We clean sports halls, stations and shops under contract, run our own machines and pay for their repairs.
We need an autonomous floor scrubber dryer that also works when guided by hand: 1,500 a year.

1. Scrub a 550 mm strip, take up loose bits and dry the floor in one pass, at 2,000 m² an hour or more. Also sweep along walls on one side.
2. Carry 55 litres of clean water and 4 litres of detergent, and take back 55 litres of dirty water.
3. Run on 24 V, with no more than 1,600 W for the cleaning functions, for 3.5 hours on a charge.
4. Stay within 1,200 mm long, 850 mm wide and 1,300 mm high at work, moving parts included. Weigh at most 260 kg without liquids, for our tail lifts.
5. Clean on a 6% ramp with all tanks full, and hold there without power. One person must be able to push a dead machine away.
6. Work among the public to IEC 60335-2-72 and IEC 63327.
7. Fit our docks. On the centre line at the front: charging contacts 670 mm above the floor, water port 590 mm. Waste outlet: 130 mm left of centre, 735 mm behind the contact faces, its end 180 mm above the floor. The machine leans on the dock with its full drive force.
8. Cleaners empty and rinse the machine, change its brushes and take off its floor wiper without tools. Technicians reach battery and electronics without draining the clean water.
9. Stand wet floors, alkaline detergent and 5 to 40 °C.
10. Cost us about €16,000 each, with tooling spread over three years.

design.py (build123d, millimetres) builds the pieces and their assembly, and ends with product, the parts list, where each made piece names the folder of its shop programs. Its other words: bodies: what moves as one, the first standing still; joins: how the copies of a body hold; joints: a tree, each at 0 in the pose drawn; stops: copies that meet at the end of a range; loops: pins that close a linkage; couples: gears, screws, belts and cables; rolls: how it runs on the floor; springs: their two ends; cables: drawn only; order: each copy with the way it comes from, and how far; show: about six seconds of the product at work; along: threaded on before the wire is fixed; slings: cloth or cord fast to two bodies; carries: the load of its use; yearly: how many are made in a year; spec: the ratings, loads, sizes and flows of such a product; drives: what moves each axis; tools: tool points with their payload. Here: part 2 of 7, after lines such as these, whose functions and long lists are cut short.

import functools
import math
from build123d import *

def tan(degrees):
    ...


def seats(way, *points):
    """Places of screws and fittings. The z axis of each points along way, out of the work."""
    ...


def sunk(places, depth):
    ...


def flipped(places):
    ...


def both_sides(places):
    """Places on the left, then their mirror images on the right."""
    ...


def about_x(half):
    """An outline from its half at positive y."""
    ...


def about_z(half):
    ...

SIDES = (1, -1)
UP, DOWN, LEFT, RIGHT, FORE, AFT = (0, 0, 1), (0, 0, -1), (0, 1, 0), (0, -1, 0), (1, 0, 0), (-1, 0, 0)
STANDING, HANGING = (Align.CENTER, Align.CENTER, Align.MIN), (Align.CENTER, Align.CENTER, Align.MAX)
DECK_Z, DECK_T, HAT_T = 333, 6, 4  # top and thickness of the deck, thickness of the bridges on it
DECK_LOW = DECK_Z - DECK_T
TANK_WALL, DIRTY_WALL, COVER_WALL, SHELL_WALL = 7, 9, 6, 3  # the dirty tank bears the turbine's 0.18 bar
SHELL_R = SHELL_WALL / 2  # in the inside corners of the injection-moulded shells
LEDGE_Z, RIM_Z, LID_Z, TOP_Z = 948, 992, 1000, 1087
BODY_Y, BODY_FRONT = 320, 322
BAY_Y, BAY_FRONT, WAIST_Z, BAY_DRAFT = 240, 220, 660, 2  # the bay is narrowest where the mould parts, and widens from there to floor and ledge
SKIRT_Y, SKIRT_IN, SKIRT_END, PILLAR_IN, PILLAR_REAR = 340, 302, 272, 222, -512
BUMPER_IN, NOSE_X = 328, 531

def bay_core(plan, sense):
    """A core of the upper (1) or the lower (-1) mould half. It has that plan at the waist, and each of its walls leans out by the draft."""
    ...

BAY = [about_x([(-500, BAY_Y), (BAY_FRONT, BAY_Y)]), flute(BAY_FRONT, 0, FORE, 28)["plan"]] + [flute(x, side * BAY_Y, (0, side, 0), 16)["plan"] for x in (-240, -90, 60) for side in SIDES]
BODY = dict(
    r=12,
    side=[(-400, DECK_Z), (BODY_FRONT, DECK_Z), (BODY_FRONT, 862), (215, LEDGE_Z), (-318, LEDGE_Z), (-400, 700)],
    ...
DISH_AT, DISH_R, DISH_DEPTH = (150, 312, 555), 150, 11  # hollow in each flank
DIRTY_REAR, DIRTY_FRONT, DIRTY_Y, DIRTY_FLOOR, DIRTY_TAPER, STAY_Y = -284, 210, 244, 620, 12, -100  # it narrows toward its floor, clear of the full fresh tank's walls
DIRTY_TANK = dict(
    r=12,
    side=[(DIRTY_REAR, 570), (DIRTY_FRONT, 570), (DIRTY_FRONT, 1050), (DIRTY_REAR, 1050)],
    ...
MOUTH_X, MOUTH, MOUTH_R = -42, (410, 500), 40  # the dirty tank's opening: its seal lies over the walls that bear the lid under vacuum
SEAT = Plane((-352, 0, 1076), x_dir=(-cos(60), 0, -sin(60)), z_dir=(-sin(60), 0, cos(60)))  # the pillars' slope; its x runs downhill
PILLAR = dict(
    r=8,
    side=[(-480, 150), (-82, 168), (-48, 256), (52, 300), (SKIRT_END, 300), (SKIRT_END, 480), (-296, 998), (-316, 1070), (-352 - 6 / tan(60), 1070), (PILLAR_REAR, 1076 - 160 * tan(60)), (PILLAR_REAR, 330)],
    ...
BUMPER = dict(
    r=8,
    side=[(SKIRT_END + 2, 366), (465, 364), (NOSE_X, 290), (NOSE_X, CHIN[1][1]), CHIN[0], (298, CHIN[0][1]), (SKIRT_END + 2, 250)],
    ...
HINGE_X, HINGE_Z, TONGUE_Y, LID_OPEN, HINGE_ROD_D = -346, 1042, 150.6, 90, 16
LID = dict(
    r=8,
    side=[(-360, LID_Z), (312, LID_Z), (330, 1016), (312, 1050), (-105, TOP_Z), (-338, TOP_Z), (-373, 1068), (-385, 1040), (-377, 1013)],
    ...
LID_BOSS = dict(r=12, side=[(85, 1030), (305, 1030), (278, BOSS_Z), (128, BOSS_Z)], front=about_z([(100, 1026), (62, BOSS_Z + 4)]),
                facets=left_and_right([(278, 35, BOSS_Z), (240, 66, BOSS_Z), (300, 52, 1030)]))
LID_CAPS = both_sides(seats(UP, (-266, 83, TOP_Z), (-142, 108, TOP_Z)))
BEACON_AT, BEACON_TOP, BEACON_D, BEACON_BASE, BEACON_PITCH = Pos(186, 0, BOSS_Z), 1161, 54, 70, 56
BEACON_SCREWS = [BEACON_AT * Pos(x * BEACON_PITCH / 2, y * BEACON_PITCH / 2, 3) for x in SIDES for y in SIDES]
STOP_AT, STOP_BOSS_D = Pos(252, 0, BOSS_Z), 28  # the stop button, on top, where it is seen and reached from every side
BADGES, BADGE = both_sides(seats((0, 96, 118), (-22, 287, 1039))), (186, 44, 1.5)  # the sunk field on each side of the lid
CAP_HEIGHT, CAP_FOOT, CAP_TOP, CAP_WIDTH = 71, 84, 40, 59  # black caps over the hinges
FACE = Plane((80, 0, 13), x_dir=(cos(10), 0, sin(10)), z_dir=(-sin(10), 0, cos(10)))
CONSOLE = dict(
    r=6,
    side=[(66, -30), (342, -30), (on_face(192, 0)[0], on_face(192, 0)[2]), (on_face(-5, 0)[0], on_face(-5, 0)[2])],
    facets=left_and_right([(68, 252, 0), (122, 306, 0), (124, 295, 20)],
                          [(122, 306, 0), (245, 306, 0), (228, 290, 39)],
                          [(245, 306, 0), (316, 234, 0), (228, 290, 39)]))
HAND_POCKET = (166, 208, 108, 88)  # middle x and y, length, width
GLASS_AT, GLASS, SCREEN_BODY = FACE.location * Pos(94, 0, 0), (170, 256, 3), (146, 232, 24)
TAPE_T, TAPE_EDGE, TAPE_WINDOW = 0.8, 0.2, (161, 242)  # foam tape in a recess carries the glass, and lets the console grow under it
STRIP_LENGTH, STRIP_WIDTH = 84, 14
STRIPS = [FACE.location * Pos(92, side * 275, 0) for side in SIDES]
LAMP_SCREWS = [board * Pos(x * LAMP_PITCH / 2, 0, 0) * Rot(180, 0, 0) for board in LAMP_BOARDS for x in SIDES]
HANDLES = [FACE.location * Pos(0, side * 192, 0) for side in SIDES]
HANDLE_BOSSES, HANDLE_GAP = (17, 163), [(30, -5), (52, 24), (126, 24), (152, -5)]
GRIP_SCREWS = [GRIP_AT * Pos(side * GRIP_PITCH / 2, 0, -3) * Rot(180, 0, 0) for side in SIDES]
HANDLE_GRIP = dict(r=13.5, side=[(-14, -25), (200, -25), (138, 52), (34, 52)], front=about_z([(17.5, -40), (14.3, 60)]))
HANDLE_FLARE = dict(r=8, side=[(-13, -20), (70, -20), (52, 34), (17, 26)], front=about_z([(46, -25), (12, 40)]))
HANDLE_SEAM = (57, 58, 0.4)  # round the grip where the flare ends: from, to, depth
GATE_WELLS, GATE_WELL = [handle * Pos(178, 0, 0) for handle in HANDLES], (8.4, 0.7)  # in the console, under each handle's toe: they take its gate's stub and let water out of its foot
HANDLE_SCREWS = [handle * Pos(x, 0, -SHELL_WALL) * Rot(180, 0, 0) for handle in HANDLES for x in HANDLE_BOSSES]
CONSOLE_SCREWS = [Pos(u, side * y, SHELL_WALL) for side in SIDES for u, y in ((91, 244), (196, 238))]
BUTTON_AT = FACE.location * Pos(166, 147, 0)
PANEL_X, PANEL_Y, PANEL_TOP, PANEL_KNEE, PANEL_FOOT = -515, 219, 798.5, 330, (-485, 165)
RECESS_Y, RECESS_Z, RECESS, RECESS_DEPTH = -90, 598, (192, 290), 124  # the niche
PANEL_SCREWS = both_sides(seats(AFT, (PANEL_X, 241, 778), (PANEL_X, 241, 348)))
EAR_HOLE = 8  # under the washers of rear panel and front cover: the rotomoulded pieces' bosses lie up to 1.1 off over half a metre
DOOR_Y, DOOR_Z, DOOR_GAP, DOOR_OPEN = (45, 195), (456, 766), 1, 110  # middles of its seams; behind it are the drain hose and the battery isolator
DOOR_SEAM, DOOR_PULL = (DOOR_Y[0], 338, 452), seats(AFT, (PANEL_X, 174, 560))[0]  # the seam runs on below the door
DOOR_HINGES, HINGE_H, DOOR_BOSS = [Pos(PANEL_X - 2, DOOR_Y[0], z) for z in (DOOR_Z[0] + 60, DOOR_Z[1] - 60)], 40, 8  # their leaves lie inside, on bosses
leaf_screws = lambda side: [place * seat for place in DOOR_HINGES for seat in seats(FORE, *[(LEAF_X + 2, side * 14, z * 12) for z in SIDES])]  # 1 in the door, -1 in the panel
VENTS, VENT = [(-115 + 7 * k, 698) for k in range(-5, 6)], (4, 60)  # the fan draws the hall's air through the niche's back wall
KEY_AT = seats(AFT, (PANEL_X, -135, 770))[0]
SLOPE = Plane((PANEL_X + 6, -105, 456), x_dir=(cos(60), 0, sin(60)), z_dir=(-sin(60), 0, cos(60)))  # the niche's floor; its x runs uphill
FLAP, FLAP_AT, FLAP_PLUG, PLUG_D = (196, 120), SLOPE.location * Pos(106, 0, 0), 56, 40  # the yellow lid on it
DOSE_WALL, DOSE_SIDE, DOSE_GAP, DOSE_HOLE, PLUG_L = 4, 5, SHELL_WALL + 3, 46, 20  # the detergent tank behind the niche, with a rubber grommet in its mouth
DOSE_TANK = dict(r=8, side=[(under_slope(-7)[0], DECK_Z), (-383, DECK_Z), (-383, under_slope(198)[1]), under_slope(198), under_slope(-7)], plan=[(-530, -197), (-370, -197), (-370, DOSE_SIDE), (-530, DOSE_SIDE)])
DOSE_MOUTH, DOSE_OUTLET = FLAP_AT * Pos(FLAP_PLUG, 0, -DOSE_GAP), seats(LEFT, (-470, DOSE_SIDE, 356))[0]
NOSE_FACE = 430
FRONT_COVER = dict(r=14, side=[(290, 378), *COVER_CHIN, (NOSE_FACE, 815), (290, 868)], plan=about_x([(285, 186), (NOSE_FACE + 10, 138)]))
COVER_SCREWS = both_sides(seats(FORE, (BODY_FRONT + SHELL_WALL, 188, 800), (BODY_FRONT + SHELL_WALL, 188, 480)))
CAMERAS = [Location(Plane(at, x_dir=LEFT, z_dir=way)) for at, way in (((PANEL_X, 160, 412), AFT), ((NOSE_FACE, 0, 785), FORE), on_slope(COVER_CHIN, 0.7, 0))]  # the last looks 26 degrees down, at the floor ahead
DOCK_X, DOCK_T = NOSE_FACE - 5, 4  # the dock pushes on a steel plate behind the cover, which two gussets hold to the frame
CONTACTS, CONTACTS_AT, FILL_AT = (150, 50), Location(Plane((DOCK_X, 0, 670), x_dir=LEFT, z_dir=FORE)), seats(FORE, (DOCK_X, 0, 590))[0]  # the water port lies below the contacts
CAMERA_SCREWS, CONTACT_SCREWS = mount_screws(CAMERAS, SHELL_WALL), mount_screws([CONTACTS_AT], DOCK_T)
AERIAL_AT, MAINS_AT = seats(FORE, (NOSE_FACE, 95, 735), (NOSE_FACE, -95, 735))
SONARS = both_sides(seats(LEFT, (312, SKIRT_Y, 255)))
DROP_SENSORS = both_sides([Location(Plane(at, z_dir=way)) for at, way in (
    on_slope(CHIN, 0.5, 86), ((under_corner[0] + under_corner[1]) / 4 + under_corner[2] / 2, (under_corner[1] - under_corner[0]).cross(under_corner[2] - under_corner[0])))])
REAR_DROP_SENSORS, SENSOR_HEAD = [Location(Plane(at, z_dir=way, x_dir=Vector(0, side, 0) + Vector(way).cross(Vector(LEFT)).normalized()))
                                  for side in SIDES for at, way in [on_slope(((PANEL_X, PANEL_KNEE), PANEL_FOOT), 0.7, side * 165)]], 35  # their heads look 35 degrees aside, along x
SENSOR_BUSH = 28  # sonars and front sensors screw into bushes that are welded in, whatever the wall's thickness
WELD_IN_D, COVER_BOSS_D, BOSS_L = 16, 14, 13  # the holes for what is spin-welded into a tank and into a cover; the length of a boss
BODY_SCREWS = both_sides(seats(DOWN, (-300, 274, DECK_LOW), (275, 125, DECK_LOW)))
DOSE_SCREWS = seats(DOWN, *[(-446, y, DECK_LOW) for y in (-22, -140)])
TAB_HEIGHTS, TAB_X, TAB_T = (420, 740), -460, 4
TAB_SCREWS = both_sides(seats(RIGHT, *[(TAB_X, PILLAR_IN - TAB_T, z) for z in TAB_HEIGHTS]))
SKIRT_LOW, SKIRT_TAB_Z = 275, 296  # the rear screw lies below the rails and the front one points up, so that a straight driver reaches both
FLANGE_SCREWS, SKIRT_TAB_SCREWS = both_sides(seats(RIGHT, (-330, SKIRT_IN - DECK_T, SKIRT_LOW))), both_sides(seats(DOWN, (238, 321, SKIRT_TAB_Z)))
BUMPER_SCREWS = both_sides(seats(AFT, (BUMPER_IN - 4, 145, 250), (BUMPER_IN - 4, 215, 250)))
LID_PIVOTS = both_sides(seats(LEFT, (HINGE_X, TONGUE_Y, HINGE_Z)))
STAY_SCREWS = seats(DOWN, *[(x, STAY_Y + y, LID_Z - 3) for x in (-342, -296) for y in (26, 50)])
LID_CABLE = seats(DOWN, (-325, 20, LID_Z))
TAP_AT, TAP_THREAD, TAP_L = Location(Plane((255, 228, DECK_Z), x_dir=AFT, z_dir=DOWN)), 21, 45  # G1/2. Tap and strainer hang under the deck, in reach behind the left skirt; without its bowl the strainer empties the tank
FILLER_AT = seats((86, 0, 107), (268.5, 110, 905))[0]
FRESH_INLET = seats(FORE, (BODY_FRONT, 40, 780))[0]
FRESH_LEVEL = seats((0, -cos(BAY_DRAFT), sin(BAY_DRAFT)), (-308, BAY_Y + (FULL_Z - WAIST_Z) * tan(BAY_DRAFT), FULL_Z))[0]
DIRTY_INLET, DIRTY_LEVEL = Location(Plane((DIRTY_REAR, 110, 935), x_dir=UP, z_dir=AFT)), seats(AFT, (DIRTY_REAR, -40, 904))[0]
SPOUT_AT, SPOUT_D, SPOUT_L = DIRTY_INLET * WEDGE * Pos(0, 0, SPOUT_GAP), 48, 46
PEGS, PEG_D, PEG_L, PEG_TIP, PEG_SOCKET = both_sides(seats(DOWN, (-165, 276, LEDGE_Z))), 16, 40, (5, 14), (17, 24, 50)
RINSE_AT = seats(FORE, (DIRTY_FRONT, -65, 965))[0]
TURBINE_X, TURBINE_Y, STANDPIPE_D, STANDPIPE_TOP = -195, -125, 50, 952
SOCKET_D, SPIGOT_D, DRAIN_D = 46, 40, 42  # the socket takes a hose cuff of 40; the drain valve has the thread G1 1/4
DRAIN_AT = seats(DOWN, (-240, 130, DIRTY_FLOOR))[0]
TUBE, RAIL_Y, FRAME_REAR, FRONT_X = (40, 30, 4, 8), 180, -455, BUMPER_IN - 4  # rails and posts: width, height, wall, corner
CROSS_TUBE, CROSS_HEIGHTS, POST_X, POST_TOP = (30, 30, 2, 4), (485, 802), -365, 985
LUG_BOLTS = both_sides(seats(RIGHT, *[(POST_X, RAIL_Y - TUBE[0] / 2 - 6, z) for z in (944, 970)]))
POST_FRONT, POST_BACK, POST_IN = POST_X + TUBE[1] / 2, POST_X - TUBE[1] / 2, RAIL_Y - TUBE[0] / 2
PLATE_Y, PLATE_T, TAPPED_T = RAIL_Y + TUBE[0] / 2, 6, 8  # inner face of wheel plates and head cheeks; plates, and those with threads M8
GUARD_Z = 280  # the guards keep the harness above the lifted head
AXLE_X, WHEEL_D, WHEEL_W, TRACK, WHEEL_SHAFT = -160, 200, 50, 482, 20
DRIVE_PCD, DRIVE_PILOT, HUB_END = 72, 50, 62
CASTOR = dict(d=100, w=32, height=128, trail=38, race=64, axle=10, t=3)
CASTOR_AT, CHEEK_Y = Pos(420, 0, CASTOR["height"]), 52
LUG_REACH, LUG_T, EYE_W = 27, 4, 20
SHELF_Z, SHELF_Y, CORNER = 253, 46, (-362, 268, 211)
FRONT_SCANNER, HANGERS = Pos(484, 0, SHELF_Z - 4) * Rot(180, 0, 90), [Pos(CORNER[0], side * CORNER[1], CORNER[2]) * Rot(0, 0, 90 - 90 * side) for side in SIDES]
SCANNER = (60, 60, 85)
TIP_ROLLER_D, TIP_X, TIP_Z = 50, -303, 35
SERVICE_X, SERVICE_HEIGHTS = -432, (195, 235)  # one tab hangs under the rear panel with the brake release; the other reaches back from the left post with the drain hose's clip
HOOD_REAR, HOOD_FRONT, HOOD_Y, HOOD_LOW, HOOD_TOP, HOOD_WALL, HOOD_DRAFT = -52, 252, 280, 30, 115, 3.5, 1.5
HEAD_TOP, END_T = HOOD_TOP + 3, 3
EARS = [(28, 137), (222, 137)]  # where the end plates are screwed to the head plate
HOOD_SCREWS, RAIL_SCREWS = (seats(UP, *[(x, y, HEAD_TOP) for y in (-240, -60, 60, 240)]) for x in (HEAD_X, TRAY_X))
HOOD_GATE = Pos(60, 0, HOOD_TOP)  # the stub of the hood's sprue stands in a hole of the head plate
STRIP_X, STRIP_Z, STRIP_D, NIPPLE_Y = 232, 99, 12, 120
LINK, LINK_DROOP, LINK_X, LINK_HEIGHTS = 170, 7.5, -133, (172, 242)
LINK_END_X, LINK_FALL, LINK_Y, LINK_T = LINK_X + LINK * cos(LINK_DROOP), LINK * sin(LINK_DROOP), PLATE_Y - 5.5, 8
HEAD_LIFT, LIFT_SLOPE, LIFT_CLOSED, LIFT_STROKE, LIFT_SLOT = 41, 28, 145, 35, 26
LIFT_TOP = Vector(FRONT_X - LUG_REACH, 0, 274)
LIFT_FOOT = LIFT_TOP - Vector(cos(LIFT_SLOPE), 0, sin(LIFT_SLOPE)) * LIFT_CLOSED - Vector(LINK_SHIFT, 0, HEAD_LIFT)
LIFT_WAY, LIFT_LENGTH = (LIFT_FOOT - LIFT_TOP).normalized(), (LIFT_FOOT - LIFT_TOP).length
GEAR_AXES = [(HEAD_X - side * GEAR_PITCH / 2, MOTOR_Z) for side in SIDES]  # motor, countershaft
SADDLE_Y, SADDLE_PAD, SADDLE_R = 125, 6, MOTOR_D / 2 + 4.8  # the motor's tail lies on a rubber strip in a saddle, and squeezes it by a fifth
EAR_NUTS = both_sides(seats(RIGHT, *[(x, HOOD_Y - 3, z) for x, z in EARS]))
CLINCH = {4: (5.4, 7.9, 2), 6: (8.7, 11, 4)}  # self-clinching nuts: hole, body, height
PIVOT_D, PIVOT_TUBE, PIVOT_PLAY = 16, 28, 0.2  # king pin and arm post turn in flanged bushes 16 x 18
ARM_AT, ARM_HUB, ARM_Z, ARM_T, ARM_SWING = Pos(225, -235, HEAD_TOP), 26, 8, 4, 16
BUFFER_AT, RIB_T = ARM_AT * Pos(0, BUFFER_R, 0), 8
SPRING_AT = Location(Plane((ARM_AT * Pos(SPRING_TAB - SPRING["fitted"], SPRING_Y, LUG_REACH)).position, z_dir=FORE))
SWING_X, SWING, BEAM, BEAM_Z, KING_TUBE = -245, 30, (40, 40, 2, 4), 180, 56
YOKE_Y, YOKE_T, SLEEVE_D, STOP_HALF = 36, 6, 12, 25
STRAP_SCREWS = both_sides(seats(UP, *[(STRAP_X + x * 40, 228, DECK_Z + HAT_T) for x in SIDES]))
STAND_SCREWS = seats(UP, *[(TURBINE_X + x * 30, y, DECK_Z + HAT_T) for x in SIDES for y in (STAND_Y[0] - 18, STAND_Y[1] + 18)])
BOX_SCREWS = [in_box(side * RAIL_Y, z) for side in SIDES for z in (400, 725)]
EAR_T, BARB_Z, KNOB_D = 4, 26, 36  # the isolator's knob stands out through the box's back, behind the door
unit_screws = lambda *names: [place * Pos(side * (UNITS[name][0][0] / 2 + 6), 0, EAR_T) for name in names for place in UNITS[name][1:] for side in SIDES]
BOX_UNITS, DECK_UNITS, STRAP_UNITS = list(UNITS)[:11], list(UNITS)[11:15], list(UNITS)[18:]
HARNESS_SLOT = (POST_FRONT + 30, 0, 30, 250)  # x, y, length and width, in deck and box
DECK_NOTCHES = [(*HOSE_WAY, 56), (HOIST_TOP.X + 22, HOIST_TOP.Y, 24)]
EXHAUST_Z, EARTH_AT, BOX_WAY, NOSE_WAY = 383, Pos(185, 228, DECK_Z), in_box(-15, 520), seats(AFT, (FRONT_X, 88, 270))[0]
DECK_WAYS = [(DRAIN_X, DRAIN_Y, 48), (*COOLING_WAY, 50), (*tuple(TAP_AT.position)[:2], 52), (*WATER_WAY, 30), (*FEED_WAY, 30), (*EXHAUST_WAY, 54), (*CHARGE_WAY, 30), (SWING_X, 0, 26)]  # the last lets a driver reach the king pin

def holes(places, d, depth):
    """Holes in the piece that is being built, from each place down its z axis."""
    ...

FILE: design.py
def block(x, y, z, mode=Mode.ADD):
    """A box between two values on each axis."""
    with Locations((min(x), min(y), min(z))):
        Box(abs(x[1] - x[0]), abs(y[1] - y[0]), abs(z[1] - z[0]), align=Align.MIN, mode=mode)


def outline(points, r=0):
    with BuildSketch() as sketch:
        turn = sum(a[0] * b[1] - a[1] * b[0] for a, b in zip(points, points[1:] + points[:1]))
        Polygon(*(points if turn > 0 else points[::-1]), align=None)
        if r:
            fillet(sketch.vertices(), r)
    return sketch.sketch


def shrunk(points, by, blend=6):
    """An outline moved inward, with its hollow corners blended."""
    turn = sum(a[0] * b[1] - a[1] * b[0] for a, b in zip(points, points[1:] + points[:1]))
    ring = [Vector(p) for p in (points if turn > 0 else points[::-1])]
    corners, hollow = [], []
    for a, b, c in zip(ring[-1:] + ring, ring, ring[1:] + ring[:1]):
        m, n = (Vector(UP).cross(way.normalized()) for way in (b - a, c - b))
        corners.append(b + (m + n) * by / (1 + m.dot(n)))
        if m.cross(n).Z < 0:
            hollow.append(corners[-1])
    with BuildSketch() as sketch:
        Polygon(*corners, align=None)
        if hollow:
            fillet([v for v in sketch.vertices() if any((Vector(v) - p).length < 0.01 for p in hollow)], by + blend)
    return sketch.sketch


def carved(form, inset=0.0):
    """The solid of a form, with its surface moved in by inset: the skin at 0, the room inside at the wall's thickness."""
    r = form["r"]
    views = [plane * shrunk(form[view], r) for view, plane in (("side", Plane.XZ), ("plan", Plane.XY), ("front", Plane.YZ)) if view in form]
    scoops = [carved(scoop, -r) for scoop in form.get("scoops", ())]
    with BuildPart() as core:
        extrude(views[0], amount=1300, both=True)
        for view in views[1:]:
            extrude(view, amount=1300, both=True, mode=Mode.INTERSECT)
        middle = core.part.center()
        for a, b, c in (map(Vector, facet) for facet in form.get("facets", ())):
            out = (b - a).cross(c - a)
            split(bisect_by=Plane(a, z_dir=out if out.dot(a - middle) > 0 else -out).offset(-r), keep=Keep.BOTTOM)
        for scoop in scoops:
            add(scoop, mode=Mode.SUBTRACT)
    return core.solid().offset_3d([], r - inset)


def drafted(width, length, r, height, draft, inset=0.0):
    """A rounded box that stands on z = 0 and narrows upward by draft."""
    with BuildPart() as box:
        with BuildSketch():
            RectangleRounded(width - 2 * inset, length - 2 * inset, max(r - inset, 0.5))
        extrude(amount=height, taper=draft)
    return box.part


def folded(points, t, r=None):
    """The section of a bent sheet whose middle line runs through points; the inner radius is r, or t."""
    line, r = [Vector(p) for p in points], r or t
    normals = [Vector(UP).cross((b - a).normalized()) for a, b in zip(line, line[1:])]
    pairs = list(zip(normals[:1] + normals, normals + normals[-1:]))
    left, right = ([p + (m + n) * side * t / 2 / (1 + m.dot(n)) for p, (m, n) in zip(line, pairs)] for side in SIDES)
    with BuildSketch() as section:
        Polygon(*right, *left[::-1], align=None)
        for a, b, (m, n) in list(zip(left, right, pairs))[1:-1]:
            inner, outer = (a, b) if m.cross(n).Z > 0 else (b, a)
            for corner, radius in ((outer, r + t), (inner, r)):
                fillet(section.vertices().sort_by_distance(corner)[0], radius)
    return section.sketch


def turned(*profile):
    """A round piece about z from its profile of (diameter, z)."""
    with BuildPart() as piece:
        revolve(Plane.XZ * outline([(d / 2, z) for d, z in profile]), Axis.Z)
    return piece.part


def face_in(faces, plane):
    """The one of faces that lies in that plane."""
    return faces.filter_by(plane).sort_by(lambda face: abs(plane.to_local_coords(face.center()).Z))[0]


def openings(faces, plane):
    """The edges round all that opens in the face in that plane."""
    return [edge for wire in face_in(faces, plane).inner_wires() for edge in wire.edges()]


def at_y(y):
    """The plane across the machine at y, for outlines in x and z. Its normal points to the right."""
    return Plane.XZ.offset(-y)


# ---------------------------------------------------------------- tanks and covers


@functools.cache
def body_form(inset):
    halves = [carved(BODY | dict(scoops=BODY["scoops"] + [bay_core(plan, sense) for plan in BAY]), inset).split(Plane.XY.offset(WAIST_Z), keep) for sense, keep in zip(SIDES, (Keep.TOP, Keep.BOTTOM))]
    with BuildPart() as form:
        add(halves)
        with Locations(*[Pos(DISH_AT[0], side * (DISH_AT[1] + DISH_R - DISH_DEPTH), DISH_AT[2]) for side in SIDES]):
            Sphere(DISH_R + inset, mode=Mode.SUBTRACT)
    return form.part


BODY_HOLES = [(sunk(BODY_SCREWS, DECK_T) + sunk(COVER_SCREWS, SHELL_WALL), WELD_IN_D), ([TAP_AT, FRESH_INLET, FRESH_LEVEL], WELD_IN_D), ([FILLER_AT], 50), (flipped(PEGS), PEG_SOCKET[1])]
DOSE_HOLES = [([DOSE_MOUTH], DOSE_HOLE), ([DOSE_OUTLET], WELD_IN_D), (sunk(DOSE_SCREWS, DECK_T), WELD_IN_D)]
DIRTY_HOLES = [([DIRTY_INLET], SOCKET_D), ([DRAIN_AT], SPIGOT_D), ([DIRTY_LEVEL, RINSE_AT], WELD_IN_D), (seats(DOWN, (TURBINE_X, TURBINE_Y, DIRTY_FLOOR)), STANDPIPE_D), (PEGS, PEG_D)]
PILLAR_INSERTS = sunk(TAB_SCREWS, TAB_T) + sunk(PANEL_SCREWS + [SEAT.location * screw for screw in CONSOLE_SCREWS], 3) + sunk(FLANGE_SCREWS, DECK_T) + sunk(SKIRT_TAB_SCREWS, TAB_T)
PILLAR_HOLES = {side: [([p for p in PILLAR_INSERTS if p.position.Y * side > 0], COVER_BOSS_D)] for side in SIDES}
SONAR_CABLES = both_sides(seats(AFT, (BUMPER_IN, 236, 215)))
BUMPER_HOLES = [(sunk(BUMPER_SCREWS, 4), COVER_BOSS_D), (SONARS + DROP_SENSORS, SENSOR_BUSH), (SONAR_CABLES, 12)]
LID_HOLES = [(LID_PIVOTS, HINGE_ROD_D - 0.1), (sunk(STAY_SCREWS, 3), COVER_BOSS_D), (LID_CAPS + LID_CABLE + [BEACON_AT], 14), (sunk(BEACON_SCREWS, 3), 2.2), ([STOP_AT], STOP_BOSS_D)]


def make_fresh_tank():
    """The main body: a double wall, U-shaped in plan, round the bay for battery and dirty tank. It is filled to 55 litres."""
    skin, room = body_form(0), body_form(TANK_WALL)
    with BuildPart() as tank:
        add(skin)
        add(room, mode=Mode.SUBTRACT)
        for places, d in BODY_HOLES:
            holes(sunk(places, -1), d, TANK_WALL + 3)
    return tank.part


def make_dirty_tank():
    """Hangs in the bay by its rim and lifts out under the open lid; 55 litres below the level switch."""
    skin, room = carved(DIRTY_TANK), carved(DIRTY_TANK, DIRTY_WALL)
    with BuildPart() as tank:
        add(skin)
        add(room, mode=Mode.SUBTRACT)
        with BuildSketch(Plane.XY.offset(RIM_Z)):
            with Locations((MOUTH_X, 0)):
                RectangleRounded(*MOUTH, MOUTH_R)
        extrude(amount=-2 * DIRTY_WALL, mode=Mode.SUBTRACT)
        for places, d in DIRTY_HOLES:
            holes(sunk(places, -1), d, DIRTY_WALL + 3)
    return tank.part


def make_tank_peg():
    return turned((0, -DIRTY_WALL), (PEG_D, -DIRTY_WALL), (PEG_D, PEG_L - PEG_TIP[1]), (PEG_TIP[0], PEG_L), (0, PEG_L))


def make_peg_socket():
    """Closed at its floor, and welded flush into the fresh tank's ledge."""
    bore, d, length = PEG_SOCKET
    return turned((0, -length), (d, -length), (d, 0), (bore + 3, 0), (bore, -1.5), (bore, -PEG_L - 1), (0, -PEG_L - 1 - bore / 2 / tan(59)))


def make_detergent_tank():
    skin, room = carved(DOSE_TANK), carved(DOSE_TANK, DOSE_WALL)
    with BuildPart() as tank:
        add(skin)
        add(room, mode=Mode.SUBTRACT)
        for places, d in DOSE_HOLES:
            holes(sunk(places, -1), d, DOSE_WALL + 2)
    return tank.part


@functools.cache
def pillar_form(inset, side):
    left = carved(PILLAR, inset)
    return left if side > 0 else left.mirror(Plane.XZ)


def pillar(side):
    """A rear pillar that runs on into the side skirt."""
    skin, room = pillar_form(0, side), pillar_form(COVER_WALL, side)
    with BuildPart() as cover:
        add(skin)
        add(room, mode=Mode.SUBTRACT)
        for places, d in PILLAR_HOLES[side]:
            holes(sunk(places, -1), d, COVER_WALL + 3)
    return cover.part


def make_left_pillar():
    return pillar(1)


def make_right_pillar():
    return pillar(-1)


def make_bumper():
    skin, room = carved(BUMPER), carved(BUMPER, COVER_WALL)
    with BuildPart() as bumper:
        add(skin)
        add(room, mode=Mode.SUBTRACT)
        for places, d in BUMPER_HOLES:
            holes(sunk(places, -1), d, COVER_WALL + 3)
    return bumper.part


@functools.cache
def lid_form(inset):
    shell, boss, field = carved(LID, inset), carved(LID_BOSS, inset), drafted(BADGE[0] + 3, BADGE[1] + 3, 6, BADGE[2] + 1, 45, -inset / 3)
    with BuildPart() as form:
        add([shell, boss])
        with Locations(*[Plane(badge.position, x_dir=FORE, z_dir=-Plane(badge).z_dir).location * Pos(0, 0, inset - 1) for badge in BADGES]):
            add(field, mode=Mode.SUBTRACT)
    return form.part


def make_lid():
    skin, room = lid_form(0), lid_form(COVER_WALL)
    with BuildPart() as lid:
        add(skin)
        add(room, mode=Mode.SUBTRACT)
        for places, d in LID_HOLES:
            holes(sunk(places, -1), d, COVER_WALL + 3)
    return lid.part


def make_hinge_rod():
    """Passes right through the lid's tongue, so that the pivots' load bears squarely on both its walls"""
    end = [(0, TONGUE_Y - 21), (6.8, TONGUE_Y - 19), (6.8, TONGUE_Y - 15), (8, TONGUE_Y - 15), (8, TONGUE_Y), (HINGE_ROD_D - 1, TONGUE_Y), (HINGE_ROD_D, TONGUE_Y - 0.5)]
    return turned(*end, *[(d, -z) for d, z in reversed(end)])


@functools.cache
def console_form(inset):
    """The console's outside, or a surface inside its wall: a faceted wedge with a pocket for each hand and a well for each upper screw."""
    wedge = carved(CONSOLE, inset)
    x, y, length, width = HAND_POCKET
    pocket = drafted(length + 4, width + 4, 20, 50 - SHELL_WALL + inset, 8, -inset)
    pocket = pocket.fillet(SHELL_R + inset, pocket.edges().group_by(Axis.Z)[-1])
    with BuildPart() as form:
        add(wedge)
        with Locations(*[Pos(x, side * y, 50) * Rot(180, 0, 0) for side in SIDES]):
            add(pocket, mode=Mode.SUBTRACT)
        fillet(openings(form.faces(), FACE.offset(-inset)), SHELL_R + SHELL_WALL - inset)
        with Locations(*[screw * Pos(0, 0, -inset) for screw in CONSOLE_SCREWS[::2]]):
            Cone(7 + inset, 8 + inset, 30, align=STANDING, mode=Mode.SUBTRACT)
    return form.part


CONSOLE_HOLES = [(sunk(flipped(HANDLE_SCREWS), -SHELL_WALL), 5.5), ([BUTTON_AT], 16), ([handle * Pos(HANDLE_BOSSES[0], 14, 0) for handle in HANDLES], 6)]  # the last for the grip switches' leads


def console_blank():
    """The console as it leaves the mould."""
    skin, room = console_form(0), console_form(SHELL_WALL)
    window = drafted(SCREEN_BODY[0] + 10, SCREEN_BODY[1] + 6, 4, 60, -1)
    slot = drafted(STRIP_LENGTH - 4, STRIP_WIDTH - 4, 2, 40, -0.5)
    bezel = drafted(GLASS[0] + 10, GLASS[1] + 10, 10, GLASS[2], 15)
    recess = Pos(0, 0, -TAPE_T) * drafted(GLASS[0] + 1, GLASS[1] + 1, 5.5, TAPE_T + GLASS[2], -15, TAPE_T * tan(15))
    below_face = Plane(FACE.location * Pos(0, 0, -1))
    with BuildPart() as bosses:  # for the lamp boards
        with Locations(*sunk(flipped(LAMP_SCREWS), -1.6)):
            Cone(2.9, 3.5, 35, align=STANDING)
            Cone(1.2, 1.05, 35, align=STANDING, mode=Mode.SUBTRACT)
        split(bisect_by=below_face, keep=Keep.BOTTOM)
    with BuildPart() as console:
        add(skin)
        add(room, mode=Mode.SUBTRACT)
        split(bisect_by=Plane.XY)
        add(bosses.part)
        with Locations(GLASS_AT):
            add(bezel)
            add(recess, mode=Mode.SUBTRACT)
        with Locations((GLASS_AT.position.X + 0.3, 0, 4)):
            add(window, mode=Mode.SUBTRACT)
        with Locations(*[(strip.position.X + 0.3, strip.position.Y, 12) for strip in STRIPS]):
            add(slot, mode=Mode.SUBTRACT)
        d, depth = GATE_WELL
        with Locations(*GATE_WELLS):
            Cone(d / 2 - depth, d / 2, depth, align=HANGING, mode=Mode.SUBTRACT)
        holes(CONSOLE_SCREWS, 6.6, SHELL_WALL)
    return console.part


def make_console():
    blank = console_blank()
    with BuildPart() as console:
        add(blank)
        for places, d in CONSOLE_HOLES:
            holes(sunk(places, -1), d, SHELL_WALL + 2)
    return console.part


@functools.cache
def handle_form(inset):
    return carved(HANDLE_GRIP, inset) + carved(HANDLE_FLARE, inset)


def handle_gap():
    """The arch under the grip."""
    with BuildPart() as gap:
        with BuildSketch(Plane.XZ) as arch:
            Polygon(*HANDLE_GAP[::-1], align=None)
            fillet(arch.vertices().group_by(Axis.Y)[-1], 18)
        extrude(amount=80, both=True)
    return gap.part


def make_handle():
    """A bridge handle, open underneath, with a flared upper foot."""
    skin, room, gap, middle = handle_form(0), handle_form(SHELL_WALL), handle_gap(), handle_form(1)
    with BuildPart() as bosses:
        with Locations(*[(x, 0, 0) for x in HANDLE_BOSSES]):
            Cone(4.4, 5, 50, align=STANDING)
            Cone(2.1, 1.6, 50, align=STANDING, mode=Mode.SUBTRACT)
        with Locations(*sunk(flipped(GRIP_SCREWS), -3)):
            Cone(2.9, 3.3, 20, align=STANDING)
            Cone(1.2, 1.05, 20, align=STANDING, mode=Mode.SUBTRACT)
        add(middle, mode=Mode.INTERSECT)
    seam_floor = handle_form(HANDLE_SEAM[2])
    with BuildPart() as seam:
        block(HANDLE_SEAM[:2], (-20, 20), (20, 60))
        add(seam_floor, mode=Mode.SUBTRACT)
    with BuildPart() as handle:
        add(skin)
        add(seam.part, mode=Mode.SUBTRACT)
        add(room, mode=Mode.SUBTRACT)
        split(bisect_by=Plane.XY)
        add(gap, mode=Mode.SUBTRACT)
        add(bosses.part)
    return handle.part


def strip_form(inset):
    return drafted(STRIP_LENGTH, STRIP_WIDTH, 3, 2 - inset, 3, inset)


def make_light_strip():
    """A diffusing lens whose skirt sits in the console's slot."""
    skirt, room = (drafted(STRIP_LENGTH - 6, STRIP_WIDTH - 4.2, 2, 3, draft, inset) for inset, draft in ((0, 1), (1.4, -1)))
    cap = strip_form(0)
    with BuildPart() as lens:
        add(skirt, rotation=(180, 0, 0))
        add(room, rotation=(180, 0, 0), mode=Mode.SUBTRACT)
        add(cap)
    return lens.part


def cap_form(inset):
    """The hinge cap lies with its floor on z = 0 and opens toward the pillar; y is up."""
    foot = LID_Z - 2 - HINGE_Z
    shape = shrunk(about_z([(CAP_FOOT / 2, foot), (CAP_TOP / 2, foot + CAP_HEIGHT)]), 9)
    with BuildPart() as form:
        for z in (inset, CAP_WIDTH + inset):
            with BuildSketch(Plane.XY.offset(z)):
                add(shape)
                offset(amount=8 - inset + z * tan(1))
        loft(ruled=True)
        fillet(form.edges().group_by(Axis.Z)[0], 4 - inset)
    return form.part


CAP_SCREW_DROP = 28


def make_hinge_cap():
    skin, room = cap_form(0), cap_form(2.5)
    with BuildPart() as cap:
        add(skin)
        add(room, mode=Mode.SUBTRACT)
        holes([Pos(0, 0, 3)], 18, 3)
        holes([Pos(0, -CAP_SCREW_DROP, 3)], 5.5, 3)
    return cap.part


def panel_profile(x):
    """The rear panel's line from the side, moved forward by x."""
    slope = (PANEL_FOOT[0] - PANEL_X) / (PANEL_KNEE - PANEL_FOOT[1])
    return [(PANEL_X + x, 900), (PANEL_X + x, PANEL_KNEE), (PANEL_X + x + slope * (PANEL_KNEE - 100), 100)]


@functools.cache
def behind_panel(inset):
    """All that lies behind the rear panel's outer face, the niche too; with inset, behind a surface in its wall."""
    niche = drafted(RECESS[1], RECESS[0], 16, RECESS_DEPTH + inset, 1.5, -inset)
    niche = niche.fillet(8 + inset, niche.edges().group_by(Axis.Z)[-1])
    niche = (Plane((PANEL_X, RECESS_Y, RECESS_Z), x_dir=UP, z_dir=FORE) * niche).split(SLOPE.offset(-inset))
    with BuildPart() as room:
        extrude(Plane.XZ * outline(panel_profile(inset) + [(-600, 100), (-600, 900)]), amount=320, both=True)
        add(niche)
        fillet(face_in(room.faces(), SLOPE.offset(-inset)).edges(), SHELL_R + inset)
        fillet(openings(room.faces(), Plane.YZ.offset(PANEL_X + inset)), SHELL_WALL - inset / 2)
    return room.part


def door_shape(side):
    """The door (1) or its opening (-1), as thick as the wall. Both are notched for the hinges' knuckles."""
    with BuildPart() as shape:
        with BuildSketch(Plane.YZ.offset(PANEL_X)):
            with Locations((sum(DOOR_Y) / 2, sum(DOOR_Z) / 2)):
                RectangleRounded(*[high - low - 2 * side * DOOR_GAP for low, high in (DOOR_Y, DOOR_Z)], 5 - side * DOOR_GAP)
            with Locations(*[tuple(place.position)[1:] for place in DOOR_HINGES]):
                Rectangle(13 + 3 * side, HINGE_H + 2, mode=Mode.SUBTRACT if side > 0 else Mode.ADD)
        extrude(amount=SHELL_WALL)
    return shape.part


def hinge_bosses(side):
    with Locations(*flipped(sunk(leaf_screws(side), 2))):
        Cone(2.9, 3.1, DOOR_BOSS + 1, align=STANDING)
        Cone(1.2, 1.1, DOOR_BOSS + 0.5, align=STANDING, mode=Mode.SUBTRACT)


def panel_rib(y, low, high):
    """Behind the face"""
    with BuildSketch(Plane.XY.offset(low)) as section:
        Polygon((PANEL_X + 2, y - 1), (PANEL_X + 13, y - 0.7), (PANEL_X + 13, y + 0.7), (PANEL_X + 2, y + 1), align=None)
    extrude(section.sketch, amount=high - low, dir=UP)


def rear_panel_blank():
    """The rear panel as it leaves the mould."""
    outside, inside, opening = behind_panel(0), behind_panel(SHELL_WALL), door_shape(-1)
    with BuildPart() as panel:
        with BuildSketch(Plane.YZ.offset(PANEL_X)) as face:
            with Locations((0, (PANEL_TOP + PANEL_FOOT[1]) / 2)):
                RectangleRounded(2 * PANEL_Y, PANEL_TOP - PANEL_FOOT[1], 6)
            with Locations(*[(math.copysign(PANEL_Y, p.position.Y), p.position.Z) for p in PANEL_SCREWS]):
                SlotCenterToCenter(44, 24)  # ears
        extrude(amount=RECESS_DEPTH + 10)
        add(inside, mode=Mode.INTERSECT)
        add([outside, opening], mode=Mode.SUBTRACT)
        y, low, high = DOOR_SEAM
        block((PANEL_X, PANEL_X + 0.8), (y - 1.5, y + 1.5), (low, high), Mode.SUBTRACT)
        block((PANEL_X + SHELL_WALL, PANEL_X + SHELL_WALL + 2), (DOOR_Y[1] - 5, DOOR_Y[1] + 3), (DOOR_Z[0] + 10, DOOR_Z[1] - 10))  # the door shuts on this lip
        hinge_bosses(-1)
        for y in (17, 208, -204):
            panel_rib(y, PANEL_KNEE + 12, PANEL_TOP - 12)
        with BuildSketch(Plane.YZ.offset(PANEL_X + 20)):
            with Locations(tuple((FLAP_AT * Pos(FLAP_PLUG, 0, -SHELL_WALL / 2)).position)[1:]):
                Circle(PLUG_D / 2 + 4)  # the way to the detergent tank's mouth
            with Locations(*VENTS):
                SlotOverall(VENT[1], VENT[0], rotation=90)
        extrude(amount=RECESS_DEPTH, mode=Mode.SUBTRACT)
        holes(PANEL_SCREWS, EAR_HOLE, SHELL_WALL)
        holes(CAMERA_SCREWS[:2], 4.5, SHELL_WALL)
        holes(CAMERAS[:1], 12, SHELL_WALL)
        holes([KEY_AT], 19, SHELL_WALL)
    return panel.part


PANEL_HOLES = [(REAR_DROP_SENSORS, 22.3)]


def make_rear_panel():
    blank = rear_panel_blank()
    with BuildPart() as panel:
        add(blank)
        for places, d in PANEL_HOLES:
            holes(sunk(places, -1), d, SHELL_WALL + 2)
    return panel.part


def make_service_door():
    plate = door_shape(1)
    with BuildPart() as door:
        add(plate)
        hinge_bosses(1)
        for y in (80, 125):
            panel_rib(y, DOOR_Z[0] + 12, DOOR_Z[1] - 12)
        holes([DOOR_PULL], 22, SHELL_WALL)
    return door.part


def make_detergent_lid():
    """The yellow plate in the niche. The tank's grommet grips its plug anywhere along it, and lets go at a pull on its ribs"""
    lean = PLUG_L * tan(0.6)
    plug = turned((PLUG_D + lean, 0), (PLUG_D - lean, 2 - PLUG_L), (PLUG_D - 2, -PLUG_L), (PLUG_D - 3.8, -PLUG_L), (PLUG_D - 4.2, 0))
    plate, grip = drafted(*FLAP, 6, SHELL_WALL, 2), drafted(44, 2, 0.6, 12, 1.5)
    with BuildPart() as lid:
        add(plate)
        with Locations((FLAP_PLUG, 0, 0)):
            add(plug)
        with Locations(*[(-25, y, SHELL_WALL - 1) for y in (-30, -10, 10, 30)]):  # finger ribs
            add(grip)
        holes([Pos(FLAP_PLUG + 10, 0, SHELL_WALL)], 1.5, SHELL_WALL)  # vent
    return lid.part


COVER_NOTCHES = ((0, 850, 18, 22), (25, 380, 190, 52))  # y, z, width and depth in the front cover's rim: for the rinse hose, and for cables and gussets


def cover_notches():
    return [Plane((BODY_FRONT, y, z), x_dir=UP, z_dir=FORE).location * drafted(30, width, 5, depth, 4) for y, z, width, depth in COVER_NOTCHES]


CHIN_HOLES = [(sunk(flipped(CAMERA_SCREWS[4:6]), -SHELL_WALL), 4.5), (CAMERAS[2:], 12)]

def front_cover_blank():
    """The front cover as it leaves the mould."""
    skin, room, notches = carved(FRONT_COVER), carved(FRONT_COVER, SHELL_WALL), cover_notches()
    with BuildPart() as cover:
        add(skin)
        with BuildSketch(Plane.YZ.offset(BODY_FRONT)):
            with Locations(*[(p.position.Y - math.copysign(10, p.position.Y), p.position.Z) for p in COVER_SCREWS]):
                SlotCenterToCenter(20, 22)  # ears
        extrude(amount=SHELL_WALL)
        add(room, mode=Mode.SUBTRACT)
        split(bisect_by=Plane.YZ.offset(BODY_FRONT))
        add(notches, mode=Mode.SUBTRACT)
        with BuildSketch(Plane.YZ.offset(NOSE_FACE)):  # the dock's ports stand through it with 3 all round
            with Locations(tuple(CONTACTS_AT.position)[1:]):
                RectangleRounded(CONTACTS[0] + 6, CONTACTS[1] + 6, 9)
            with Locations(tuple(FILL_AT.position)[1:]):
                Circle(25)
        extrude(amount=-SHELL_WALL, mode=Mode.SUBTRACT)
        holes(COVER_SCREWS, EAR_HOLE, SHELL_WALL)
        holes(CAMERA_SCREWS[2:4], 4.5, SHELL_WALL)
        holes([CAMERAS[1]], 12, SHELL_WALL)
        holes([AERIAL_AT, MAINS_AT], 22.3, SHELL_WALL)
    return cover.part


def make_front_cover():
    """Carries the front cameras, the aerial and the mains inlet"""
    blank = front_cover_blank()
    with BuildPart() as cover:
        add(blank)
        for places, d in CHIN_HOLES:
            holes(sunk(places, -1), d, SHELL_WALL + 2)
    return cover.part


# ---------------------------------------------------------------- frame: one weldment


def box_tube(size, length):
    width, height, wall, r = size
    with BuildPart() as tube:
        with BuildSketch():
            RectangleRounded(width, height, r)
            RectangleRounded(width - 2 * wall, height - 2 * wall, r - wall, mode=Mode.SUBTRACT)
        extrude(amount=length)
    return tube.part


def make_rail():
    return box_tube(TUBE, FRONT_X - FRAME_REAR)


def make_deck_beam():
    return box_tube(TUBE, 2 * POST_IN)


POST_TAPS = seats(LEFT, *[(0, TUBE[1] / 2, p.position.Z - DECK_Z) for p in BOX_SCREWS[:2]])
POST_BORES = seats(FORE, *[(TUBE[0] / 2, 0, p.position.Z - DECK_Z) for p in LUG_BOLTS[:2]])


def make_post():
    tube = box_tube(TUBE, POST_TOP - DECK_Z)
    with BuildPart() as post:
        add(tube)
        holes(POST_TAPS, 4, TUBE[2] + 1)
        holes(POST_BORES, 6.6, TUBE[0])
    return post.part


def make_cross_tube():
    return box_tube(CROSS_TUBE, 2 * POST_IN)


def make_cable_guard():
    beam = DECK_LOW - TUBE[1]
    section = folded([(-151, beam), (-151, GUARD_Z + 1), (151, GUARD_Z + 1), (151, beam)], 2)
    with BuildPart() as guard:
        extrude(Plane.YZ * section, amount=10, both=True)
    return guard.part


BEAM_BORE = seats(LEFT, (0, BEAM[1] / 2, PLATE_Y))


def make_pivot_beam():
    tube = box_tube(BEAM, 2 * PLATE_Y)
    with BuildPart() as beam:
        add(tube)
        holes(BEAM_BORE, PIVOT_TUBE + 0.2, BEAM[1])
    return beam.part


DECK_TAPS = [(sunk(STRAP_SCREWS + STAND_SCREWS, HAT_T) + [EARTH_AT], 6), (sunk(unit_screws(*DECK_UNITS, "Flow meter"), EAR_T), 4)]


def make_deck():
    edge, middle = SKIRT_IN - DECK_T / 2, DECK_Z - DECK_T / 2
    low = SKIRT_LOW - 13
    section = folded([(-edge, low), (-edge, middle), (edge, middle), (edge, low)], DECK_T)
    side = outline([(-500, low), (-290, low), (-270, SKIRT_TAB_Z), (500, SKIRT_TAB_Z), (500, 400), (-500, 400)])
    plan = outline(about_x([(FRAME_REAR, 214), (-398, 214), (-398, 286), (-385, 286), (-385, 310), (190, 310), (190, 286), (225, 286), (FRONT_X, 228)]))
    with BuildPart() as deck:
        extrude(Plane.YZ * section, amount=500, both=True)
        extrude(plan, amount=400, mode=Mode.INTERSECT)
        extrude(Plane.XZ * side, amount=400, both=True, mode=Mode.INTERSECT)
        with BuildSketch(Plane.XY.offset(DECK_Z)):
            with Locations(HARNESS_SLOT[:2]):
                RectangleRounded(*HARNESS_SLOT[2:], 12)
            for x, y, d in DECK_NOTCHES:
                with Locations((x - 50, y)):
                    SlotCenterToCenter(100, d)
        extrude(amount=-DECK_T, mode=Mode.SUBTRACT)
        for x, y, d in DECK_WAYS:
            holes([Pos(x, y, DECK_Z)], d, DECK_T)
        for places, d in [(BODY_SCREWS + DOSE_SCREWS + FLANGE_SCREWS, 7), *DECK_TAPS]:
            holes(places, d, DECK_T)
    return deck.part


SHELF_TAPS = [(sunk(unit_screws("Front scanner"), 4), 4)]


def make_front_plate():
    """Closes the frame and carries the bumper. A tongue is bent forward from it, and the scanner hangs under this."""
    root = SHELF_Z + 12
    face = outline(about_z([(SHELF_Y + 5, root), (SHELF_Y + 5, 200), (228, 200), (228, DECK_Z)]))
    tongue = folded([(FRONT_X + 2, root + 1), (FRONT_X + 2, SHELF_Z - 2), (FRONT_SCANNER.position.X + 26, SHELF_Z - 2)], 4)
    with BuildPart() as plate:
        extrude(Plane.YZ.offset(FRONT_X) * face, amount=4, dir=FORE)
        extrude(Plane.XZ * tongue, amount=SHELF_Y, both=True)
        holes(BUMPER_SCREWS, 7, 4)
        holes([NOSE_WAY], 44, 4)
        holes(sunk(SONAR_CABLES, -4), 12, 4)
        holes(SHELF_TAPS[0][0], 4, 4)
    return plate.part


WHEEL_PLATE_TAPS = [([Pos(LINK_X, z, TAPPED_T) for z in LINK_HEIGHTS] + [Pos(TIP_X, TIP_Z, TAPPED_T)], 8)]


def make_wheel_plate():
    shape = outline([(-275, DECK_LOW), (-275, 150), (TIP_X - 13, TIP_Z + 8), (TIP_X - 13, TIP_Z - 13), (TIP_X + 16, TIP_Z - 13), (-205, 46), (-112, 46), (-95, 90), (-95, DECK_LOW)], 6)
    with BuildPart() as plate:
        with BuildSketch():
            add(shape)
            with Locations((AXLE_X, WHEEL_D / 2)):
                Circle(DRIVE_PILOT / 2 + 0.1, mode=Mode.SUBTRACT)
                Rectangle(27, 60, align=(Align.CENTER, Align.MAX), mode=Mode.SUBTRACT)  # the shaft comes in from below
                with PolarLocations(DRIVE_PCD / 2, 4, 45):
                    Circle(4.5, mode=Mode.SUBTRACT)
        extrude(amount=TAPPED_T)
        holes(WHEEL_PLATE_TAPS[0][0], 8, TAPPED_T)
    return plate.part


def flat(points, t, r=3, bores=()):
    """A flat plate of that outline, with bores of (x, y, diameter)."""
    shape = outline(points, r)
    with BuildPart() as plate:
        extrude(shape, amount=t, dir=UP)
        for x, y, d in bores:
            holes([Pos(x, y, t)], d, t)
    return plate.part


def make_castor_cheek():
    low = CASTOR["height"] + TAPPED_T
    return flat([(264, DECK_LOW), (264, 195), (305, low), (472, low), (472, low + 14), (FRONT_X + 20, 178), (FRONT_X, 178), (FRONT_X, DECK_LOW)], PLATE_T, 3, [(LIFT_TOP.X, LIFT_TOP.Z, 18)])


def make_dock_gusset():
    """Stands on the front plate in line with a castor cheek. The drives' 560 N stress the pair to 60 MPa."""
    foot, head = FRONT_X + 4, DOCK_X - DOCK_T
    return flat([(foot, 268), (foot + 28, 268), (foot + 40, DECK_Z), (foot + 40, 392), (head, 500), (head, 700), (head - 20, 700), (foot, 420)], PLATE_T, 3)


def make_dock_plate():
    """x and y are the machine's y and z."""
    bores = [(*tuple(place.position)[1:], d) for places, d in ((CONTACT_SCREWS, 4.5), ([CONTACTS_AT], 16), ([FILL_AT], 22.3)) for place in places]
    return flat(about_z([(80, 555), (80, 705)]), DOCK_T, 6, bores)


def make_spout_bracket():
    """Drawn about the spout, x upward; its leg is welded to the inside of the left post, under the hinge lug."""
    leg = POST_IN - DIRTY_INLET.position.Y - 2
    section = folded([(0, 5), (leg, 5), (leg, 72)], 4)
    with BuildPart() as bracket:
        extrude(Plane.YZ.offset(-36) * section, amount=32, dir=FORE)
        with BuildSketch(Plane.XY.offset(3)):
            RectangleRounded(72, 72, 10)
        extrude(amount=4)
        holes([Pos(0, 0, 7)], SPOUT_D + 0.5, 4)
    return bracket.part


CASTOR_TAPS = [(x * 40, y * 30, 8) for x in SIDES for y in SIDES]


def make_castor_plate():
    return flat(about_x([(-56, CHEEK_Y + 14), (56, CHEEK_Y + 14)]), TAPPED_T, 6, CASTOR_TAPS)


def make_lug():
    """Its foot is welded along y = 0."""
    with BuildPart() as lug:
        with BuildSketch():
            with BuildLine():
                Polyline((-11, LUG_REACH), (-11, 0), (11, 0), (11, LUG_REACH))
                ThreePointArc((11, LUG_REACH), (0, LUG_REACH + 11), (-11, LUG_REACH))
            make_face()
            with Locations((0, LUG_REACH)):
                Circle(3.15, mode=Mode.SUBTRACT)
        extrude(amount=LUG_T)
    return lug.part


HINGE_LUG_TAPS = [(HINGE_X, HINGE_Z - CAP_SCREW_DROP, 5)]


def make_hinge_lug():
    """Bolted to its post; the slots set the lid 4 mm up or down on its seal."""
    plate = flat([(POST_BACK + 2, 928), (POST_FRONT - 2, 928), (HINGE_X + 15, 1000), (HINGE_X + 15, HINGE_Z + 15), (HINGE_X - 15, HINGE_Z + 15), (POST_BACK + 2, 1000)], PLATE_T, 8, [(HINGE_X, HINGE_Z, 12), *HINGE_LUG_TAPS])
    with BuildPart() as lug:
        add(plate)
        with BuildSketch():
            with Locations(*[tuple(bolt.position)[::2] for bolt in LUG_BOLTS[:2]]):
                SlotCenterToCenter(8, 6.6, rotation=90)
        extrude(amount=PLATE_T, mode=Mode.SUBTRACT)
    return lug.part


def make_pillar_tab():
    """An angle along the outside of the post; the screw lies at z = 0."""
    wall = PILLAR_IN - TAB_T / 2
    section = folded([(PLATE_Y, 22), (wall, 22), (wall, -16)], TAB_T)
    with BuildPart() as tab:
        extrude(Plane.YZ.offset(TAB_X - 14) * section, amount=POST_FRONT - TAB_X + 10, dir=FORE)
        holes(seats(RIGHT, (TAB_X, PILLAR_IN - TAB_T, 0)), 7, TAB_T)
    return tab.part


HANGER_TAPS = [([Pos(side * (SCANNER[0] / 2 + 6), 0, 4) for side in SIDES], 4)]


def make_scanner_hanger():
    """An angle that hangs from the outside of a rail; the scanner hangs under its foot, at the origin."""
    leg = PLATE_Y + 2 - CORNER[1]
    section = folded([(leg, DECK_LOW - CORNER[2]), (leg, 2), (0, 2)], 4)
    with BuildPart() as hanger:
        extrude(Plane.YZ * section, amount=20, both=True)
        with BuildSketch():
            RectangleRounded(92, 52, 6)
        extrude(amount=4)
        holes(*HANGER_TAPS[0], 4)
    return hanger.part


SERVICE_TAPS = [(SERVICE_X, z, 6) for z in SERVICE_HEIGHTS]


def make_service_tab():
    """Drawn as it hangs from the outside of the right rail."""
    return flat([(SERVICE_X + x, z) for x, z in ((-18, DECK_LOW), (-18, 180), (18, 180), (18, DECK_LOW))], PLATE_T, 4, SERVICE_TAPS)


def make_skirt_tab():
    """Drawn for the left skirt; turned over, it serves the right one."""
    x, y, _ = SKIRT_TAB_SCREWS[0].position
    return flat([(140, SKIRT_IN), (x + 12, SKIRT_IN), (x + 12, y + 11), (140, y + 11)], TAB_T, 3, [(x, y, 7)])


def make_outlet_plate():
    return flat(about_x([(-34, 34), (62, 34)]), 4, 6, [(0, 0, 48)])


def make_battery_stop():
    return flat(about_x([(0, 150), (20, 150)]), 3, 0)


def pivot_tube(length):
    return turned((18.6, 0), (PIVOT_TUBE - 1, 0), (PIVOT_TUBE, 0.5), (PIVOT_TUBE, length - 0.5), (PIVOT_TUBE - 1, length), (18.6, length), (18, length - 0.3), (18, 0.3))


def make_king_tube():
    return pivot_tube(KING_TUBE)


def make_arm_hub():
    return pivot_tube(ARM_HUB)


def pivot_pin(tube, spigot):
    """Stands on z = 0, its spigot welded into a plate from below; tapped M6 at the top."""
    top, d = tube + 2 + PIVOT_PLAY, PIVOT_D - 0.06
    return turned((0, -spigot), (12, -spigot), (12, 0), (d, 0), (d, top - 0.5), (d - 1, top), (6, top), (6, top - 13), (5, top - 13), (5, top - 17), (0, top - 18.5))


def make_king_pin():
    return pivot_pin(KING_TUBE, YOKE_T)


def make_arm_post():
    return pivot_pin(ARM_HUB, 3)


# ---------------------------------------------------------------- brush head


def belted(circles, grow=0.0):
    """The outline that a band takes round circles of (x, y, radius), listed anticlockwise."""
    discs = [(Vector(x, y), r + grow) for x, y, r in circles]
    outward = [(b - a).normalized().rotate(Axis.Z, -math.degrees(math.acos((ra - rb) / (b - a).length))) for (a, ra), (b, rb) in zip(discs, discs[1:] + discs[:1])]
    with BuildSketch() as sketch:
        with BuildLine():
            for (a, ra), (b, rb), before, after in zip(discs, discs[1:] + discs[:1], outward[-1:] + outward, outward):
                TangentArc(a + before * ra, a + after * ra, tangent=Vector(UP).cross(before))
                Line(a + after * ra, b + after * rb)
        make_face()
    return sketch.sketch


def make_head_plate():
    """The steel back of the head, with two upturned tabs at each end."""
    edge = HOOD_Y - 1.5
    section = folded([(-edge, 150), (-edge, HOOD_TOP + 1.5), (edge, HOOD_TOP + 1.5), (edge, 150)], 3)
    with BuildPart() as plate:
        extrude(Plane.YZ.offset(-38) * section, amount=284, dir=FORE)
        for side in SIDES:
            block((EARS[0][0] + 14, EARS[1][0] - 22), (side * (HOOD_Y - 9), side * HOOD_Y), (HOOD_TOP, 160), Mode.SUBTRACT)
        holes(HOOD_SCREWS, 6, 3)
        holes(RAIL_SCREWS, 4.5, 3)
        holes([ARM_AT], 12.2, 3)
        holes([Pos(STRIP_X, NIPPLE_Y, HEAD_TOP)], 8.4, 3)
        holes([BUFFER_AT], 6.4, 3)
        holes(sunk([HOOD_GATE], -3), 12, 3)
        holes(EAR_NUTS, CLINCH[6][0], 3)
    return plate.part


HEAD_RIB_TAPS = [(SPRING_AT.position.Y, LUG_REACH, 8)]


def make_head_rib():
    """Carries the actuator's force across the head, and seats the side arm's spring. It is low under the motor, and clears it by 6"""
    y, half = SPRING_AT.position.Y, HOOD_Y - 12
    return flat([(-half, 0), (half, 0), (half, 11), (-16, 11), (-26, 17), (y + 20, 17), (y + 12, LUG_REACH + 13), (y - 12, LUG_REACH + 13), (y - 20, 17), (-half, 17)], RIB_T, 2, HEAD_RIB_TAPS)


def make_motor_saddle():
    """Stands against the rib"""
    x, z = GEAR_AXES[0]
    rib_face = SPRING_AT.position.X - RIB_T
    return flat([(x - 32, HEAD_TOP), (rib_face, HEAD_TOP), (rib_face, z), (x - 32, z)], RIB_T, 0, [(x, z, 2 * SADDLE_R)])


def make_head_lug():
    """Its slot lies along the actuator: the pin lifts the head by its upper end, and the head floats on the rest."""
    top, low = (tuple(point)[::2] for point in (LIFT_FOOT, LIFT_FOOT + LIFT_WAY * LIFT_SLOT))
    rib_face = SPRING_AT.position.X
    eye, foot = belted([(*low, 11), (*top, 11)]), outline([(rib_face, HEAD_TOP), (top[0] + 24, HEAD_TOP), (top[0] + 8, top[1]), (rib_face, low[1])])
    slot = belted([(*low, 3.1), (*top, 3.1)])
    with BuildPart() as lug:
        with BuildSketch():
            add([eye, foot])
            add(slot, mode=Mode.SUBTRACT)
        extrude(amount=LUG_T)
    return lug.part


HEAD_CHEEK_TAPS = [(LINK_END_X, z - LINK_FALL, 8) for z in LINK_HEIGHTS]


def make_head_cheek():
    return flat([(-8, HEAD_TOP), (52, HEAD_TOP), (52, 236), (20, 236), (-8, 140)], TAPPED_T, 3, HEAD_CHEEK_TAPS)


def hood_form(inset):
    lean = (HOOD_TOP - HOOD_LOW + 10) * tan(HOOD_DRAFT)
    with BuildPart() as form:
        with BuildSketch(Plane.XZ) as section:
            Polygon((HOOD_REAR + inset, HOOD_LOW - 10), (HOOD_FRONT - inset, HOOD_LOW - 10), (HOOD_FRONT - inset - lean, HOOD_TOP - inset), (HOOD_REAR + inset + lean, HOOD_TOP - inset), align=None)
            fillet(section.vertices().group_by(Axis.Y)[-1], 9 - inset)
        extrude(amount=HOOD_Y + 10 * bool(inset), both=True)
    return form.part


HOOD_BOSS = 17


def hood_pilots():
    return [place * Cone(2.2, 2.35, HOOD_BOSS - 2, align=HANGING) for place in sunk(HOOD_SCREWS, 3)]


def make_head_housing():
    """The hood over rollers and tray, open at both ends."""
    skin, room, pilots = hood_form(0), hood_form(HOOD_WALL), hood_pilots()
    with BuildPart() as hood:
        add(skin)
        add(room, mode=Mode.SUBTRACT)
        split(bisect_by=Plane.XY.offset(HOOD_LOW))
        with Locations(*sunk(HOOD_SCREWS, 4)):
            Cone(5, 5.5, HOOD_BOSS, align=HANGING)
        add(pilots, mode=Mode.SUBTRACT)
        for place, r in ((Pos(STRIP_X, NIPPLE_Y, HOOD_TOP), 5.5), (BUFFER_AT * Pos(0, 0, -3), 10), *[(screw, 2.4) for screw in sunk(RAIL_SCREWS, 3)]):
            with Locations(place):
                Cone(r - 0.1, r, HOOD_WALL, align=HANGING, mode=Mode.SUBTRACT)
    return hood.part
